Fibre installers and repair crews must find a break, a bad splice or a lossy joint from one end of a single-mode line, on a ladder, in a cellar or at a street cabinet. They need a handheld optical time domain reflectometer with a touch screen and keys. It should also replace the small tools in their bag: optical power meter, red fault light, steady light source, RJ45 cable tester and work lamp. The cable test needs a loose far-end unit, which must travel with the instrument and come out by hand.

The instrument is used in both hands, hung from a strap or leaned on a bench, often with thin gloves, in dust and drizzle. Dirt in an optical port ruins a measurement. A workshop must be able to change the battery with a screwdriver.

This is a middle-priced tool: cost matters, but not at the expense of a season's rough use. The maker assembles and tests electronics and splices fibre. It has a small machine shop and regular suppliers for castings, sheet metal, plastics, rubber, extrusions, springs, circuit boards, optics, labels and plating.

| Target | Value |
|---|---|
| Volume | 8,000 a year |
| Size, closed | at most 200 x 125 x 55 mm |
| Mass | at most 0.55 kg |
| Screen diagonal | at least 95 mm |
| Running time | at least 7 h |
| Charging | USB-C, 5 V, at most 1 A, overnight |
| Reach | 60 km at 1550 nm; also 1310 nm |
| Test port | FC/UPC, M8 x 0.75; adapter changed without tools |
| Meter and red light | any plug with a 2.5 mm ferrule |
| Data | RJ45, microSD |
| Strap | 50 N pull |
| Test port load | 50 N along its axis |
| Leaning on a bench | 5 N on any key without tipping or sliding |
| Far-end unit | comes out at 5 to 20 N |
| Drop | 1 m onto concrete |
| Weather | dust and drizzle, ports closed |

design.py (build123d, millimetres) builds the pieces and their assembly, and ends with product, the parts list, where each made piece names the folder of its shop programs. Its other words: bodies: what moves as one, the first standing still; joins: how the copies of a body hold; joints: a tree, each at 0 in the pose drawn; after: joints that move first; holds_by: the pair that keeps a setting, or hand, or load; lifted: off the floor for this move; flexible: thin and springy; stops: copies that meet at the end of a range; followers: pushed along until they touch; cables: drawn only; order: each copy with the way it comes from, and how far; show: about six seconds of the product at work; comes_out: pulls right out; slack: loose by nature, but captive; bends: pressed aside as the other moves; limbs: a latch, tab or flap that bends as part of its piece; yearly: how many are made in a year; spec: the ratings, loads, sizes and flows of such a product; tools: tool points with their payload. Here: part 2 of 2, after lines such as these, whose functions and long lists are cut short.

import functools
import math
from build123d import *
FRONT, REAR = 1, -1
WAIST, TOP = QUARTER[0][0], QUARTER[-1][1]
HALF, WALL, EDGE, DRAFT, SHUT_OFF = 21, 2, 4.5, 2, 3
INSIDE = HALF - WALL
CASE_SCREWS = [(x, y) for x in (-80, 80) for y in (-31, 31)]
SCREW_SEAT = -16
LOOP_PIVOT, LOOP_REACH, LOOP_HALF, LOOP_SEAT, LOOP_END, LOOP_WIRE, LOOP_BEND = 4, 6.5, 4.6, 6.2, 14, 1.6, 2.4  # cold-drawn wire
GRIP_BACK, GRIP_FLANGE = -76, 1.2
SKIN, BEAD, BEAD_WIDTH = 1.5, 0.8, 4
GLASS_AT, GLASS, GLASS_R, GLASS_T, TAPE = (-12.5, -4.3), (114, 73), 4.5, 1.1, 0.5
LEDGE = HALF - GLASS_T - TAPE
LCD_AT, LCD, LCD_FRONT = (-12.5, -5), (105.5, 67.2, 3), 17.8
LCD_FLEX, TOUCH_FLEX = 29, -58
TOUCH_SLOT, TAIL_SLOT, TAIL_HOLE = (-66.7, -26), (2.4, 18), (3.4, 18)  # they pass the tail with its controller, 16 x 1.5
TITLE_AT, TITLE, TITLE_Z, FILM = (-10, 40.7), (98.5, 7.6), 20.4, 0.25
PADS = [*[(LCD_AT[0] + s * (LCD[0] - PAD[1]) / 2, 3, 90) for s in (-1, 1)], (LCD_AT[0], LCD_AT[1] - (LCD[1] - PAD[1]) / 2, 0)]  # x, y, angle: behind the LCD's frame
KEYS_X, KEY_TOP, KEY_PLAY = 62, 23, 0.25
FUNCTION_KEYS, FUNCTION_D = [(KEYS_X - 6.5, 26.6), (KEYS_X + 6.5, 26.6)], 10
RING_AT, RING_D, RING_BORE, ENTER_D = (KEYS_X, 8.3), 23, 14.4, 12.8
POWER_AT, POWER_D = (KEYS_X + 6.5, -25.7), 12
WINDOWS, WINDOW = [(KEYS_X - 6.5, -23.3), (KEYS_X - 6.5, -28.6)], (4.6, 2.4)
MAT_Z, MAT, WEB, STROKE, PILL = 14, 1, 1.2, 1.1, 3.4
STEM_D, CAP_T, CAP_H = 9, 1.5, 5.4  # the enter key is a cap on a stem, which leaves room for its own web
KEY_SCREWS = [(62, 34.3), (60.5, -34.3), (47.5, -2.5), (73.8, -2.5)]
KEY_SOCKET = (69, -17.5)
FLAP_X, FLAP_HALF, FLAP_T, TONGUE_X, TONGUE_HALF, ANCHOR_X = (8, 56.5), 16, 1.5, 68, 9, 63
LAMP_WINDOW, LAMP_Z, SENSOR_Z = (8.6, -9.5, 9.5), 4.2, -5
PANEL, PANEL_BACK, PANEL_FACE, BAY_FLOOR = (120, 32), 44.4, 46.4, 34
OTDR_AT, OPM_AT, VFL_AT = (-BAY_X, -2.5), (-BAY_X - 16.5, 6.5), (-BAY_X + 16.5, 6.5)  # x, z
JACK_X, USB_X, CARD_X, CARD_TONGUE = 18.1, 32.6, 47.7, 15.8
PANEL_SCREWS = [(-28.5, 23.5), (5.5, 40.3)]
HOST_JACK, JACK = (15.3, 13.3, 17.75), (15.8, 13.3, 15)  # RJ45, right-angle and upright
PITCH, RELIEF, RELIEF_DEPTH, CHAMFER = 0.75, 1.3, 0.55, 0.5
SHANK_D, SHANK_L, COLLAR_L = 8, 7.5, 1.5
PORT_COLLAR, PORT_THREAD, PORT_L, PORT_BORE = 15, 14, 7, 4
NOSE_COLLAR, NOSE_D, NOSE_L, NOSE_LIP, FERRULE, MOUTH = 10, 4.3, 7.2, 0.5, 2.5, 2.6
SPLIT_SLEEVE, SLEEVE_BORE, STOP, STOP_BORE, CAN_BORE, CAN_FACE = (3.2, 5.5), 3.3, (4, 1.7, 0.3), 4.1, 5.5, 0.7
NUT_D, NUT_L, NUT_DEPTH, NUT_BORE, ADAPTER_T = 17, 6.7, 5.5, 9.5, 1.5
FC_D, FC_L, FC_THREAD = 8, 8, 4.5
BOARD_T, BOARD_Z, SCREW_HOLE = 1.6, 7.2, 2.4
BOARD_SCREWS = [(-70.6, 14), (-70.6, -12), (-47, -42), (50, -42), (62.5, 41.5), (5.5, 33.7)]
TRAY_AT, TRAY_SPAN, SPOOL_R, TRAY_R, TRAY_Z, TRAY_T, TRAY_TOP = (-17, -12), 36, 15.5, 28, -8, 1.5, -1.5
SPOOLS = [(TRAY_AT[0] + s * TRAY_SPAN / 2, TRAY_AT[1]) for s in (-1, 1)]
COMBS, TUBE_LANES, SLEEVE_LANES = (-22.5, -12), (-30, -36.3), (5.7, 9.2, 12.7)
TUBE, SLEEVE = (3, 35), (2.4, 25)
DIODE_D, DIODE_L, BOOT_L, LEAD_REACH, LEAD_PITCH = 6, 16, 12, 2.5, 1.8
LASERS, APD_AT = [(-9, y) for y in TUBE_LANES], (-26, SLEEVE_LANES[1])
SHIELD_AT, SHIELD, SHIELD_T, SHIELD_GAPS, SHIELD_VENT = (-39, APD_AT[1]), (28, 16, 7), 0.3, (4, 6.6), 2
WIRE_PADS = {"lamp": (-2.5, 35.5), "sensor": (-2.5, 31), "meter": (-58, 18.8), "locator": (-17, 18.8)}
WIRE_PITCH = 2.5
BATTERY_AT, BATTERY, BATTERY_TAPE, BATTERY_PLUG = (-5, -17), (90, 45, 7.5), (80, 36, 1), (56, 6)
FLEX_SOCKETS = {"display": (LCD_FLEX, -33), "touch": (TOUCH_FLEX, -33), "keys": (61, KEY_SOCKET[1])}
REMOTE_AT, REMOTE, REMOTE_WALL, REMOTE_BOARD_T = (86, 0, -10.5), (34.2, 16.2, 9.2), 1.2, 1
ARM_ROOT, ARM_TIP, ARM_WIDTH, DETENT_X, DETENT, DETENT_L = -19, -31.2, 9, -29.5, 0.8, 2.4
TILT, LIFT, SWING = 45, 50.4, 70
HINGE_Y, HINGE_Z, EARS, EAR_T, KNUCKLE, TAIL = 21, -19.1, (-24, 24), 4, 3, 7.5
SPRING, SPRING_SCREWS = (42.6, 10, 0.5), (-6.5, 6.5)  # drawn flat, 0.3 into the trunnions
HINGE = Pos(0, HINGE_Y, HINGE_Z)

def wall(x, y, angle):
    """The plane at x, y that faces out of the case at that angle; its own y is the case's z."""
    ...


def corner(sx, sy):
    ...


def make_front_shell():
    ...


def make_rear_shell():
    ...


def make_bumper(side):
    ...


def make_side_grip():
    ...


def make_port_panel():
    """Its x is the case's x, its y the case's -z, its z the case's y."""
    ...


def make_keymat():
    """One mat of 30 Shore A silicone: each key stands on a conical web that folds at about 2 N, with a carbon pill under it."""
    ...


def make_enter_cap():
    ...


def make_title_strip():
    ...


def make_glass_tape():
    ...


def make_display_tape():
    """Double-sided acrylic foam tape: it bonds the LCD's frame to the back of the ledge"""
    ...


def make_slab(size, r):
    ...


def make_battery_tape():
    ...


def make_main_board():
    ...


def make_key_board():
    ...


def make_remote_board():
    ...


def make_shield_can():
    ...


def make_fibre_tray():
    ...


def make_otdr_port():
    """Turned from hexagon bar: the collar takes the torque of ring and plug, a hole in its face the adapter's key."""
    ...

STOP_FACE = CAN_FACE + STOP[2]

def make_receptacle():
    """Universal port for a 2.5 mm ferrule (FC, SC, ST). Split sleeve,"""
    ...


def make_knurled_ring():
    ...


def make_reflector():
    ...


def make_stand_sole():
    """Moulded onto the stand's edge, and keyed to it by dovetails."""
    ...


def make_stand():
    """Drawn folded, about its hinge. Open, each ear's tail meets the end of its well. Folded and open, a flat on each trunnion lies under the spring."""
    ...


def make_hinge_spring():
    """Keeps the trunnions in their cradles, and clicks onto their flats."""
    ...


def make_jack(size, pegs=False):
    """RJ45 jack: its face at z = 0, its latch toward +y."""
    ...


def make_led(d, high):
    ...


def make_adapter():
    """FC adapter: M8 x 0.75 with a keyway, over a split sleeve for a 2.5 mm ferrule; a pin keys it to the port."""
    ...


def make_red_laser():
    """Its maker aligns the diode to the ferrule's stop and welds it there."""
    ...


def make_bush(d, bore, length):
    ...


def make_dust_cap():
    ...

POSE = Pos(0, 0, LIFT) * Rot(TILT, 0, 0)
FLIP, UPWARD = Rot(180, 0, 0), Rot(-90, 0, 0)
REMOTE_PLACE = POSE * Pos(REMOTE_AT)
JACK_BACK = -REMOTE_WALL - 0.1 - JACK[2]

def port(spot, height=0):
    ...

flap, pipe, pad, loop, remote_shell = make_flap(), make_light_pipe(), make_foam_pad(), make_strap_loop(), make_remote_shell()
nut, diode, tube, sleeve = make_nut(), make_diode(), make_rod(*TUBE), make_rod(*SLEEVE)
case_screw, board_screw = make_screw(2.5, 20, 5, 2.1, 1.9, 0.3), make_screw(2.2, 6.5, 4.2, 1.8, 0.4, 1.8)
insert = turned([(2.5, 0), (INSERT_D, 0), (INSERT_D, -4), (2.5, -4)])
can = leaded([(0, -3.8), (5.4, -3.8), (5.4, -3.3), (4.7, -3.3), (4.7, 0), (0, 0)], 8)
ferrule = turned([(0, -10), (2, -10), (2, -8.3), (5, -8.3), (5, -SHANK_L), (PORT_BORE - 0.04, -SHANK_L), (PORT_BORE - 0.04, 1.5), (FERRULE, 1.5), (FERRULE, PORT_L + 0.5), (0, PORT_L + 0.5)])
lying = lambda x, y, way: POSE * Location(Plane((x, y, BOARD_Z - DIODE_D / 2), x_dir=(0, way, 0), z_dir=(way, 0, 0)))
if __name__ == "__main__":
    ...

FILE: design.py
    in_lane = lambda y, d: POSE * Pos(TRAY_AT[0], y, TRAY_Z + TRAY_T + d / 2 + 0.05)
    assembly = Compound(children=[
        POSE * make_front_shell(),  # Front shell-1
        POSE * make_rear_shell(),  # Rear shell-1
        POSE * make_bumper(FRONT),  # Front bumper-1
        POSE * make_bumper(REAR),  # Rear bumper-1
        POSE * wall(GRIP_BACK, 0, 180).location * make_side_grip(),  # Side grip-1
        *[POSE * Rot(0, turn, 0) * flap for turn in (180, 0)],  # Flap

        *[POSE * corner(-1, sy).offset(-LOOP_PIVOT).location * loop for sy in (-1, 1)],  # Strap loop
        *[POSE * Pos(x, y) * FLIP * insert for x, y in CASE_SCREWS],  # Insert
        *[POSE * Pos(x, y, SCREW_SEAT) * FLIP * case_screw for x, y in CASE_SCREWS],  # Case screw
        POSE * Pos(*GLASS_AT, LEDGE) * make_glass_tape(),  # Glass tape-1
        POSE * Pos(*GLASS_AT, LEDGE + TAPE) * make_slab((*GLASS, GLASS_T), GLASS_R),  # Touch glass-1
        POSE * Pos(*LCD_AT, LCD_FRONT) * make_display_tape(),  # Display tape-1
        POSE * Pos(*LCD_AT, LCD_FRONT - LCD[2]) * make_slab(LCD, 0.5),  # Display-1
        POSE * Pos(*TITLE_AT, TITLE_Z) * make_title_strip(),  # Title strip-1
        POSE * Pos(0, 0, MAT_Z) * make_keymat(),  # Keymat-1
        POSE * Pos(*RING_AT, KEY_TOP - CAP_H) * make_enter_cap(),  # Enter cap-1
        *[POSE * Pos(x, y, INSIDE) * pipe for x, y in WINDOWS],  # Light pipe
        POSE * Pos(0, 0, MAT_Z) * FLIP * make_key_board(),  # Key board-1
        POSE * Pos(0, 0, BOARD_Z + BOARD_T) * FLIP * make_main_board(),  # Main board-1
        *[POSE * Pos(x, y, MAT_Z - BOARD_T) * FLIP * board_screw for x, y in KEY_SCREWS],  # Board screw
        *[POSE * Pos(x, y, BOARD_Z) * FLIP * board_screw for x, y in BOARD_SCREWS],  # Board screw
        *[POSE * Pos(x, y, BOARD_Z + BOARD_T) * board_screw for x, y in SPOOLS],  # Board screw
        *[POSE * Pos(x, y, BOARD_Z) * FLIP * board_screw for x, y in PANEL_SCREWS],  # Board screw
        *[POSE * Pos(x, HINGE_Y, -HALF - SPRING[2]) * FLIP * board_screw for x in SPRING_SCREWS],  # Board screw
        *[POSE * Pos(x, y, BOARD_Z + BOARD_T - 1) * Rot(0, 0, turn) * pad for x, y, turn in PADS],  # Foam pad
        POSE * Pos(*SHIELD_AT, BOARD_Z - SHIELD[2]) * make_shield_can(),  # Shield can-1
        POSE * Pos(JACK_X, PANEL_FACE, BOARD_Z - HOST_JACK[1] / 2) * UPWARD * make_jack(HOST_JACK, pegs=True),  # Host jack-1
        lying(*LASERS[0], -1) * diode,  # Laser 1310-1
        lying(*LASERS[1], -1) * diode,  # Laser 1550-1
        lying(*APD_AT, 1) * diode,
        POSE * make_fibre_tray(),  # Fibre tray-1
        in_lane(TUBE_LANES[0], TUBE[0]) * tube,  # Combiner-1
        in_lane(TUBE_LANES[1], TUBE[0]) * tube,  # Coupler-1
        *[in_lane(y, SLEEVE[0]) * sleeve for y in SLEEVE_LANES],  # Splice sleeve
        POSE * UPWARD * make_port_panel(),  # Port panel-1
        port(OTDR_AT) * make_otdr_port(),  # OTDR port-1
        port(OTDR_AT) * ferrule,  # Ferrule-1
        port(OTDR_AT, PORT_L) * make_adapter(),  # FC adapter-1
        port(OTDR_AT, PORT_L + FC_L) * make_dust_cap(),  # Dust cap-1
        port(OTDR_AT, PORT_L + ADAPTER_T - NUT_DEPTH) * make_knurled_ring(),  # Knurled ring-1
        port(OPM_AT) * make_receptacle(),  # Receptacle-1
        port(OPM_AT, STOP_FACE + 0.1) * make_bush(SPLIT_SLEEVE[0], FERRULE - 0.01, SPLIT_SLEEVE[1]),  # Split sleeve-1
        port(OPM_AT, CAN_FACE) * make_bush(*STOP),  # Ferrule stop-1
        *[port(spot, -WALL - 4) * Rot(0, 0, 30) * nut for spot in (OTDR_AT, OPM_AT, VFL_AT)],  # Port nut
        port(OPM_AT, CAN_FACE) * can,
        port(VFL_AT) * make_red_laser(),  # Red laser-1
        POSE * Pos(0, PANEL_BACK, LAMP_Z) * UPWARD * make_reflector(),  # Reflector-1
        POSE * Pos(0, PANEL_BACK - 1, LAMP_Z) * UPWARD * make_led(3, 5.3),  # Lamp LED-1
        POSE * Pos(0, PANEL_BACK - 1, SENSOR_Z) * UPWARD * make_led(5, 8.6),  # Light sensor-1
        POSE * Pos(*BATTERY_AT, -INSIDE) * make_battery_tape(),  # Battery tape-1
        POSE * Pos(*BATTERY_AT, BATTERY_TAPE[2] - INSIDE) * make_slab(BATTERY, 2),  # Battery-1
        POSE * HINGE * Rot(SWING, 0, 0) * make_stand(),  # Stand-1
        POSE * HINGE * Rot(SWING, 0, 0) * make_stand_sole(),  # Stand sole-1
        POSE * Pos(0, HINGE_Y, -HALF - SPRING[2]) * make_hinge_spring(),  # Hinge spring-1
        *[REMOTE_PLACE * Rot(turn, 0, 0) * remote_shell for turn in (-90, 90)],  # Remote shell
        REMOTE_PLACE * wall(JACK_BACK + JACK[2], 0, 0).location * make_jack(JACK),  # Remote jack-1
        REMOTE_PLACE * wall(JACK_BACK, 0, 180).location * make_remote_board(),  # Remote board-1
    ])


def at(x, y, z):
    return list((POSE * Pos(x, y, z)).position)


def way(x, y, z):
    return list(Vector(x, y, z).rotate(Axis.X, TILT))


def copies(name, count, first=1):
    return [f"{name}-{n}" for n in range(first, first + count)]


def put(names, direction, travel=40):
    return {"put": [names] if isinstance(names, str) else names, "from": way(*direction), "travel": travel}


def cable(d, finish, *points):
    """Through points (x, y, z, direction)."""
    return {"d": d, "finish": finish, "through": [["case", at(*p[:3]), way(*p[3])] for p in points]}


RIGHT, LEFT, UP, DOWN, FORE, BACK = (1, 0, 0), (-1, 0, 0), (0, 1, 0), (0, -1, 0), (0, 0, 1), (0, 0, -1)


def wires(pads, x, y, z, count=2):
    """Wires from a part's leads to their pads on the main board."""
    px, py = WIRE_PADS[pads]
    steps = [n - (count - 1) / 2 for n in range(count)]
    return [cable(0.8, f"{colour} PVC", (x + s * 1.2, y, z, DOWN), (px + s * WIRE_PITCH, py, BOARD_Z, FORE)) for s, colour in zip(steps, ("red", "black", "yellow"))]

def flex(socket, k, *points):
    """One strand of a flat cable that turns through a notch in the main board's lower edge."""
    x, y = FLEX_SOCKETS[socket]
    return cable(1, "orange plastic", *points, (x + k, -44.5, BOARD_MID + 2, BACK), (x + k, y - 7, SOCKET_Z, UP), (x + k, y - 3, SOCKET_Z, UP))


def lap(spool, start, end):
    """Half a turn of fibre round a spool, from one lane and height (y, z) to another."""
    x, side = SPOOLS[spool][0], 2 * spool - 1
    middle = (x + (end[0] - start[0]) / 2, (start[0] + end[0]) / 2, (start[1] + end[1]) / 2, (0, side, 0))
    return [(x, *start, (side, 0, 0)), middle, (x, *end, (-side, 0, 0))]


def fibre(*points):
    return cable(0.9, "yellow plastic", *points)


def port_lead(angle):
    """A point so far into the first bend of the S from the ferrule to the coupler's lane."""
    turn = math.radians(angle)
    return OTDR_AT[0] - LEAD_R * (1 - math.cos(turn)), LEAD_Y - LEAD_R * math.sin(turn), OTDR_AT[1] - angle / 40, (-math.sin(turn), -math.cos(turn), 0)


LOW, OVER, HIGH = TRAY_Z + TRAY_T + 1.4, TRAY_TOP - 0.8, BOARD_Z - DIODE_D / 2
COMBINER, COUPLER = [(y, LOW) for y in TUBE_LANES]
LEAD_X, LEAD_Y = SPOOLS[0][0] + COUPLER[0] - TRAY_AT[1], BAY_FLOOR - 10
LEAD_TURN = 2 * math.degrees(math.atan2(OTDR_AT[0] - LEAD_X, LEAD_Y - TRAY_AT[1]))
LEAD_R = (LEAD_Y - TRAY_AT[1]) / 2 / math.sin(math.radians(LEAD_TURN))
tube_end = lambda lane, end: (TRAY_AT[0] + end * TUBE[1] / 2, *lane, RIGHT)
sleeve_end = lambda y, end: (TRAY_AT[0] + end * SLEEVE[1] / 2, y, LOW, LEFT)
inner, middle, outer = SLEEVE_LANES
BOOT_END = DIODE_L + BOOT_L - 0.8
# All fibre is bend-insensitive ITU-T G.657.A2, rated for a radius of 7.5: it lies at 18 or more, and at 16 if drawn tight on a spool.
# Ferrule, coupler and combiner come joined; each lead's spare turns under the tabs are left out
FIBRES = [
    cable(2, "black rubber", port_lead(0), port_lead(25)),  # the ferrule's boot
    fibre(port_lead(0), port_lead(LEAD_TURN), (LEAD_X, TRAY_AT[1], LOW, DOWN), tube_end(COUPLER, -1)),
    fibre(tube_end(COUPLER, 1), *lap(1, COUPLER, (outer, OVER))[1:], *lap(0, (outer, OVER), COMBINER)[:2], tube_end(COMBINER, -1)),
    *[fibre(tube_end(lane, 1), *lap(1, lane, (y, LOW))[1:], sleeve_end(y, 1)) for lane, y in ((COUPLER, inner), (COMBINER, middle), (COMBINER, outer))],
    *[fibre(sleeve_end(y, -1), *lap(0, (y, LOW), (laser[1], OVER))[:2], (laser[0] - BOOT_END, laser[1], HIGH, RIGHT)) for y, laser in zip((middle, outer), LASERS)],
    fibre(sleeve_end(inner, -1), *lap(0, (inner, LOW), (COUPLER[0], OVER)), *lap(1, (COUPLER[0], OVER), (middle, OVER))[:2], (APD_AT[0] + BOOT_END, middle, HIGH, LEFT)),
]
SOCKET_Z, BOARD_MID = BOARD_Z - 1, BOARD_Z + BOARD_T / 2
WIRES = [
    *wires("lamp", 0, PANEL_BACK - 5, LAMP_Z), *wires("sensor", 0, PANEL_BACK - 5, SENSOR_Z),
    *wires("meter", OPM_AT[0], BAY_FLOOR - 11, OPM_AT[1]), *wires("locator", VFL_AT[0], BAY_FLOOR - 12, VFL_AT[1], 3),
    *[cable(1.3, colour, (BATTERY_AT[0] + BATTERY[0] / 2, -4 - 2 * k, -13, RIGHT), (45 + 1.4 * k, -24, -10, DOWN), (52, -36 + 1.4 * k, -3, RIGHT), (BATTERY_PLUG[0] + 2 * k, -24, 2, UP),
            (BATTERY_PLUG[0] + 2 * k, BATTERY_PLUG[1] - 4, BOARD_Z - 2.5, UP))
      for k, colour in ((-1, "red PVC"), (0, "yellow PVC"), (1, "black PVC"))],
    # Flat flex cables of display, touch sensor and key board
    *[flex("display", k, (LCD_FLEX + k, LCD_AT[1] - LCD[1] / 2, LCD_FRONT - 2, DOWN)) for k in range(-9, 10, 3)],
    *[flex("touch", k, (TOUCH_SLOT[0], TOUCH_SLOT[1] + k, LEDGE + TAPE, BACK), (TOUCH_SLOT[0] + 4, TOUCH_SLOT[1] + k, MAT_Z - 2, RIGHT), (TOUCH_FLEX + k, -38, MAT_Z - 1, DOWN)) for k in (-1, 0, 1)],
    *[cable(1, "white plastic", (KEY_SOCKET[0] + 3, y, MAT_Z - BOARD_T - 1, RIGHT), (75, y, BOARD_MID, BACK), (FLEX_SOCKETS["keys"][0] + 3, y, SOCKET_Z, LEFT))
      for y in (KEY_SOCKET[1] + k for k in range(-2, 3))],
]


CAP_TURN, KEY_ARM = 360 * FC_THREAD / PITCH, 30
KEY_SWING = round(math.degrees(STROKE / KEY_ARM), 1)


def key_limb(name, centre, half):
    x, y = centre
    return {"name": name, "of": "Keymat-1", "box": [[x - half, y - half, MAT + 0.05], [x + half, y + half, 10]],
            "at": at(x, y - KEY_ARM, INSIDE), "axis": LEFT, "range": [0, KEY_SWING]}


GREY, BLUE = "#3d3d3f plastic", "#44568f plastic"
product = {
    "name": "Handheld optical time domain reflectometer",
    "yearly": 8000,
    "pieces": {
        "Front shell": {"folder": "front_shell", "material": "PC-ABS V0", "finish": GREY},
        "Rear shell": {"folder": "rear_shell", "material": "PC-ABS V0", "finish": GREY},
        "Front bumper": {"folder": "front_bumper", "material": "TPE", "finish": BLUE},
        "Rear bumper": {"folder": "rear_bumper", "material": "TPE", "finish": BLUE},
        "Side grip": {"folder": "side_grip", "material": "TPE", "finish": BLUE},
        "Flap": {"folder": "flap", "material": "TPE", "finish": BLUE},
        "Strap loop": {"folder": "strap_loop", "material": "stainless steel 304", "finish": "stainless steel"},
        "Port panel": {"folder": "port_panel", "material": "PC-ABS V0", "finish": GREY},
        "Stand": {"folder": "stand", "material": "PA6-GF30", "finish": GREY},
        "Stand sole": {"folder": "stand_sole", "material": "TPE", "finish": BLUE},
        "Hinge spring": {"folder": "hinge_spring", "material": "stainless spring steel 301", "finish": "stainless steel", "flexible": True},
        "Fibre tray": {"folder": "fibre_tray", "material": "PC-ABS V0", "finish": "black plastic"},
        "Remote shell": {"folder": "remote_shell", "material": "PC-ABS", "finish": GREY},
        "Keymat": {"folder": "keymat", "material": "silicone", "finish": "#2a8fb5 plastic"},
        "Enter cap": {"folder": "enter_cap", "material": "PC-ABS", "finish": GREY},
        "Light pipe": {"folder": "light_pipe", "material": "PC", "finish": "#dcd8d8 plastic"},
        "Title strip": {"folder": "title_strip", "material": "PC", "finish": "#48484a plastic"},
        "Glass tape": {"folder": "glass_tape", "material": "foam", "finish": "#0c0c0c plastic"},
        "Display tape": {"folder": "display_tape", "material": "foam", "finish": "#0c0c0c plastic"},
        "Foam pad": {"folder": "foam_pad", "material": "foam", "finish": "black foam"},
        "Battery tape": {"folder": "battery_tape", "material": "foam", "finish": "black foam"},
        "Main board": {"folder": "main_board", "material": "FR4"},
        "Key board": {"folder": "key_board", "material": "FR4"},
        "Remote board": {"folder": "remote_board", "material": "FR4"},
        "Shield can": {"folder": "shield_can", "material": "steel DC01", "finish": "tin"},
        "OTDR port": {"folder": "otdr_port", "material": "brass C360", "finish": "nickel", "threads": [
            {"male": True, "d": SHANK_D, "pitch": PITCH, "from": [0, 0, -RELIEF], "to": [0, 0, -SHANK_L]},
            {"male": True, "d": PORT_THREAD, "pitch": PITCH, "from": [0, 0, COLLAR_L + RELIEF], "to": [0, 0, PORT_L]}]},
        "Knurled ring": {"folder": "knurled_ring", "material": "brass C360", "finish": "nickel", "threads": [
            {"male": False, "d": PORT_THREAD, "pitch": PITCH, "from": [0, 0, 0], "to": [0, 0, NUT_DEPTH - RELIEF]}]},
        "Receptacle": {"folder": "receptacle", "material": "brass C360", "finish": "nickel", "threads": [
            {"male": True, "d": SHANK_D, "pitch": PITCH, "from": [0, 0, -RELIEF], "to": [0, 0, -SHANK_L]}]},
        "Reflector": {"folder": "reflector", "material": "aluminium 6061-T6", "finish": "polished aluminium"},
        "Touch glass": {"bought": "capacitive touch glass 4.3 inch, toughened, 114 x 73 x 1.1", "material": "glass", "finish": "clear", "grams": 23},
        "Display": {"bought": "TFT LCD module 4.3 inch 480 x 272 with LED backlight, 0.5 W", "finish": "#7c84b4 plastic", "grams": 45},
        "Battery": {"bought": "LiPo cell 3.7 V 4000 mAh with protection board, thermistor and plug", "finish": "aluminium", "grams": 68},
        "Laser 1310": {"bought": "pulsed laser diode 1310 nm 20 mW with monitor diode, coaxial with G.657.A2 pigtail", "finish": "stainless steel", "grams": 3},
        "Laser 1550": {"bought": "pulsed laser diode 1550 nm 20 mW with monitor diode, coaxial with G.657.A2 pigtail", "finish": "stainless steel", "grams": 3},
        "Avalanche photodiode": {"bought": "InGaAs avalanche photodiode, coaxial with G.657.A2 pigtail", "finish": "stainless steel", "grams": 3},
        "Combiner": {"bought": "fused 1310/1550 nm wavelength combiner, 3 x 35, G.657.A2 leads", "finish": "stainless steel", "grams": 1.2},
        "Coupler": {"bought": "fused 1 x 2 fibre coupler 50:50, 3 x 35, G.657.A2 leads", "finish": "stainless steel", "grams": 1.2},
        "Splice sleeve": {"bought": "fusion splice protector 2.4 x 25", "finish": "white plastic", "grams": 0.2},
        "Ferrule": {"bought": "flanged zirconia ferrule 2.5 mm UPC with boot and G.657.A2 pigtail", "finish": "white ceramic", "grams": 1},
        "FC adapter": {"bought": "interchangeable FC adapter M8x0.75 with key pin and zirconia split sleeve", "finish": "nickel", "grams": 3, "threads": [
            {"male": True, "d": FC_D, "pitch": PITCH, "from": [0, 0, FC_L - FC_THREAD], "to": [0, 0, FC_L]}]},
        "Dust cap": {"bought": "FC dust cap M8x0.75", "finish": "nickel", "grams": 1.5, "threads": [
            {"male": False, "d": FC_D, "pitch": PITCH, "from": [0, 0, -FC_THREAD], "to": [0, 0, 0]}]},
        "Split sleeve": {"bought": "zirconia split sleeve for a 2.5 mm ferrule, 3.2 x 5.5, grips with 2 to 6 N", "finish": "white ceramic", "grams": 0.1},
        "Ferrule stop": {"bought": "plain washer 1.7 x 4 x 0.3, A2", "finish": "stainless steel", "grams": 0.03},
        "Meter photodiode": {"bought": "InGaAs photodiode 1 mm, TO-46 can with window", "finish": "nickel", "grams": 0.5},
        "Red laser": {"bought": "receptacle laser 650 nm 1 mW with monitor diode, pre-aligned, 2.5 mm split sleeve and ferrule stop, M8x0.75", "finish": "nickel", "grams": 4, "threads": [
            {"male": True, "d": SHANK_D, "pitch": PITCH, "from": [0, 0, -RELIEF], "to": [0, 0, -SHANK_L]}]},
        "Lamp LED": {"bought": "LED 3", "finish": "clear"},
        "Light sensor": {"bought": "phototransistor 5 mm", "finish": "black plastic", "grams": 0.3},
        "Host jack": {"bought": "RJ45 jack 8P8C, right angle", "finish": "black plastic", "grams": 3},
        "Remote jack": {"bought": "RJ45 jack 8P8C, upright", "finish": "black plastic", "grams": 3},
        "Port nut": {"bought": "ISO4035 M8x0.75", "finish": "nickel"},
        "Insert": {"bought": "INSERT M2.5x4"},
        "Case screw": {"bought": "ISO7045 M2.5x20"},
        "Board screw": {"bought": "TAPPING 2.2x6.5"},
    },
    "bodies": {
        "case": [],
        "stand": ["Stand-1", "Stand sole-1"],
        "remote": [*copies("Remote shell", 2), "Remote jack-1", "Remote board-1"],
        "cap": ["Dust cap-1"],
        "lower loop": ["Strap loop-1"],
        "upper loop": ["Strap loop-2"],
    },
    "joins": [
        ["Front bumper-1", "Front shell-1", "overmould"], ["Rear bumper-1", "Rear shell-1", "overmould"], ["Stand sole-1", "Stand-1", "overmould"],
        *[[c, "Front shell-1", "press"] for c in copies("Insert", 4)],  # set with heat
        ["Glass tape-1", "Front shell-1", "glue"], ["Touch glass-1", "Glass tape-1", "glue"], ["Title strip-1", "Front shell-1", "glue"],
        ["Display tape-1", "Front shell-1", "glue"], ["Display-1", "Display tape-1", "glue"],
        *[[c, "Main board-1", "glue"] for c in copies("Foam pad", 3)],
        ["Battery tape-1", "Rear shell-1", "glue"], ["Battery-1", "Battery tape-1", "glue"], ["Enter cap-1", "Keymat-1", "press"],
        *[[c, "Fibre tray-1", "glue"] for c in ("Combiner-1", "Coupler-1", *copies("Splice sleeve", 3))],
        *[[c, "Main board-1", "solder"] for c in ("Shield can-1", "Host jack-1", "Laser 1310-1", "Laser 1550-1", "Avalanche photodiode-1")],
        ["Ferrule-1", "OTDR port-1", "glue"], ["Meter photodiode-1", "Receptacle-1", "glue"],
        ["Reflector-1", "Port panel-1", "glue"], ["Lamp LED-1", "Reflector-1", "glue"], ["Light sensor-1", "Port panel-1", "glue"],
        ["Remote jack-1", "Remote board-1", "solder"], ["Remote shell-1", "Remote shell-2", "weld"],  # ultrasonic
    ],
    "joints": [
        {"name": "stand", "type": "hinge", "on": "case", "moves": "stand", "at": at(0, HINGE_Y, HINGE_Z), "axis": RIGHT, "range": [-SWING, 0],
         "lifted": True, "holds_by": ["Hinge spring-1", "Stand-1"]},
        {"name": "remote", "type": "slide", "on": "case", "moves": "remote", "at": at(*REMOTE_AT), "axis": RIGHT, "range": [0, 32],
         "comes_out": True, "holds_by": ["Remote shell-1", "Rear shell-1"]},
        {"name": "cap", "type": "screw", "on": "case", "moves": "cap", "at": at(OTDR_AT[0], BAY_FLOOR, OTDR_AT[1]), "axis": way(*UP), "pitch": PITCH,
         "range": [0, CAP_TURN], "comes_out": True, "after": {"optical flap": 100}},
        *[{"name": name, "type": "hinge", "on": "case", "moves": name, "at": at(*corner(-1, sy).offset(-LOOP_PIVOT).origin), "axis": way(*FORE), "slack": True}
          for name, sy in (("lower loop", -1), ("upper loop", 1))],
    ],
    "stops": [
        {"joint": "stand", "at": 0, "between": ["Stand-1", "Rear shell-1"]},
        {"joint": "stand", "at": -SWING, "between": ["Stand-1", "Rear shell-1"]},
        {"joint": "cap", "at": 0, "between": ["Dust cap-1", "FC adapter-1"]},
        {"joint": "remote", "at": 0, "between": ["Remote shell-1", "Rear shell-1"]},
    ],
    "bends": [["Hinge spring-1", "Stand-1"]],
    "followers": [{"joint": f"detent {n}", "between": [f"Remote shell-{n}", "Rear shell-1"], "toward": -1} for n in (1, 2)],
    "limbs": [
        *[{"name": name, "of": of, "box": [[0, 40, -20], [FLAP_X[1] - 0.1, 60, 20]], "at": at(side * (FLAP_X[1] - 0.1), TOP + SKIN + FLAP_T / 2, 0),
           "axis": way(0, 0, -side), "range": [0, 110]} for name, of, side in (("optical flap", "Flap-1", -1), ("data flap", "Flap-2", 1))],
        *[{"name": f"detent {n}", "of": f"Remote shell-{n}", "box": [[ARM_TIP - 0.3, -ARM_WIDTH / 2 - 0.5, REMOTE[2] - REMOTE_WALL - 0.2], [ARM_ROOT, ARM_WIDTH / 2 + 0.5, 11]],
           "at": at(REMOTE_AT[0] + ARM_ROOT, side * (REMOTE[2] - REMOTE_WALL / 2), REMOTE_AT[2]), "axis": way(0, 0, side), "range": [0, 4]} for n, side in ((1, 1), (2, -1))],
        key_limb("power key", POWER_AT, POWER_D / 2 + 0.3),
        key_limb("run key", FUNCTION_KEYS[1], FUNCTION_D / 2 + 0.3),
    ],
    "cables": FIBRES + WIRES,
    # The bumpers are moulded on, and fibres, wires and flat cables are joined as their parts go in
    "order": [
        {"put": ["Front shell-1"]},
        put("Front bumper-1", FORE),
        put(copies("Insert", 4), BACK),
        put(["Glass tape-1", "Title strip-1"], FORE),
        put("Touch glass-1", FORE),
        put("Display tape-1", BACK),
        put(["Display-1", *copies("Light pipe", 2)], BACK),
        put("Keymat-1", BACK),
        put("Enter cap-1", FORE),
        put("Key board-1", BACK),
        put(copies("Board screw", 4), BACK),
        {"group": "panel", "steps": [
            {"put": ["Port panel-1"]},
            put(["OTDR port-1", "Receptacle-1", "Red laser-1", "Reflector-1"], UP),
            put(copies("Port nut", 3), DOWN),
            put("Split sleeve-1", DOWN),
            put("Ferrule stop-1", DOWN),
            put(["Ferrule-1", "Meter photodiode-1", "Lamp LED-1", "Light sensor-1"], DOWN),
            put("FC adapter-1", UP),
            put("Knurled ring-1", UP),
            put("Dust cap-1", UP)]},
        {"group": "tray", "steps": [
            {"put": ["Fibre tray-1"]},
            put(["Combiner-1", "Coupler-1", *copies("Splice sleeve", 3)], FORE)]},
        {"group": "chassis", "steps": [
            {"put": ["Main board-1"]},
            put(["Host jack-1", "Laser 1310-1", "Laser 1550-1", "Avalanche photodiode-1"], BACK),
            put("Shield can-1", BACK),
            put("@tray", BACK),
            put(copies("Board screw", 2, 11), FORE),
            put("@panel", UP),
            put(copies("Board screw", 2, 13), BACK),
            put(copies("Foam pad", 3), FORE)]},
        put("@chassis", BACK, 50),
        put(copies("Board screw", 6, 5), BACK),
        put([*copies("Flap", 2), *copies("Strap loop", 2)], BACK, 50),
        {"group": "stand", "steps": [
            {"put": ["Stand-1"]},
            put("Stand sole-1", FORE)]},
        {"group": "back", "steps": [
            {"put": ["Rear shell-1"]},
            put("Rear bumper-1", BACK),
            put("@stand", BACK),
            {"put": ["Hinge spring-1"], "path": [way(0, 0, -2.4), way(0, 40, 0)]},
            put(copies("Board screw", 2, 15), BACK),
            put("Battery tape-1", FORE),
            put(["Battery-1", "Side grip-1"], FORE)]},
        put("@back", BACK, 50),
        put(copies("Case screw", 4), BACK),
        {"group": "remote", "steps": [
            {"put": ["Remote board-1"]},
            put("Remote jack-1", RIGHT),
            put("Remote shell-1", UP),
            put("Remote shell-2", DOWN)]},
        put("@remote", RIGHT),
    ],
    "show": [
        {"move": {"optical flap": 100}, "seconds": 0.8},
        {"move": {"cap": CAP_TURN}, "seconds": 0.6},
        {"move": {"power key": KEY_SWING}, "seconds": 0.3},
        {"move": {"power key": 0}, "seconds": 0.3},
        {"light": True, "seconds": 0.8},
        {"move": {"run key": KEY_SWING}, "seconds": 0.3},
        {"move": {"run key": 0}, "seconds": 0.3},
        {"move": {"remote": 30, "data flap": 100, "cap": 0}, "seconds": 1},
        {"move": {"remote": 0, "optical flap": 0, "data flap": 0}, "seconds": 1},
    ],
    "spec": {
        "size": [176, None, None], "grams": 450, "volts": 5, "watts": 1.8, "run_hours": 7,  # 5 V charges it; it measures on its 3.7 V cell
        "mates": [["Host jack-1", "RJ45 jack"], ["Remote jack-1", "RJ45 jack"], ["FC adapter-1", "M8x0.75"]],
        "loads": [{"on": "Strap loop-1", "newtons": 50, "way": LEFT}, {"on": "FC adapter-1", "newtons": 50, "way": way(*DOWN)}],
        "swap": {"pull": RIGHT, "grip": "Remote shell-1", "release": "detent 1", "tools": False},
    },
}
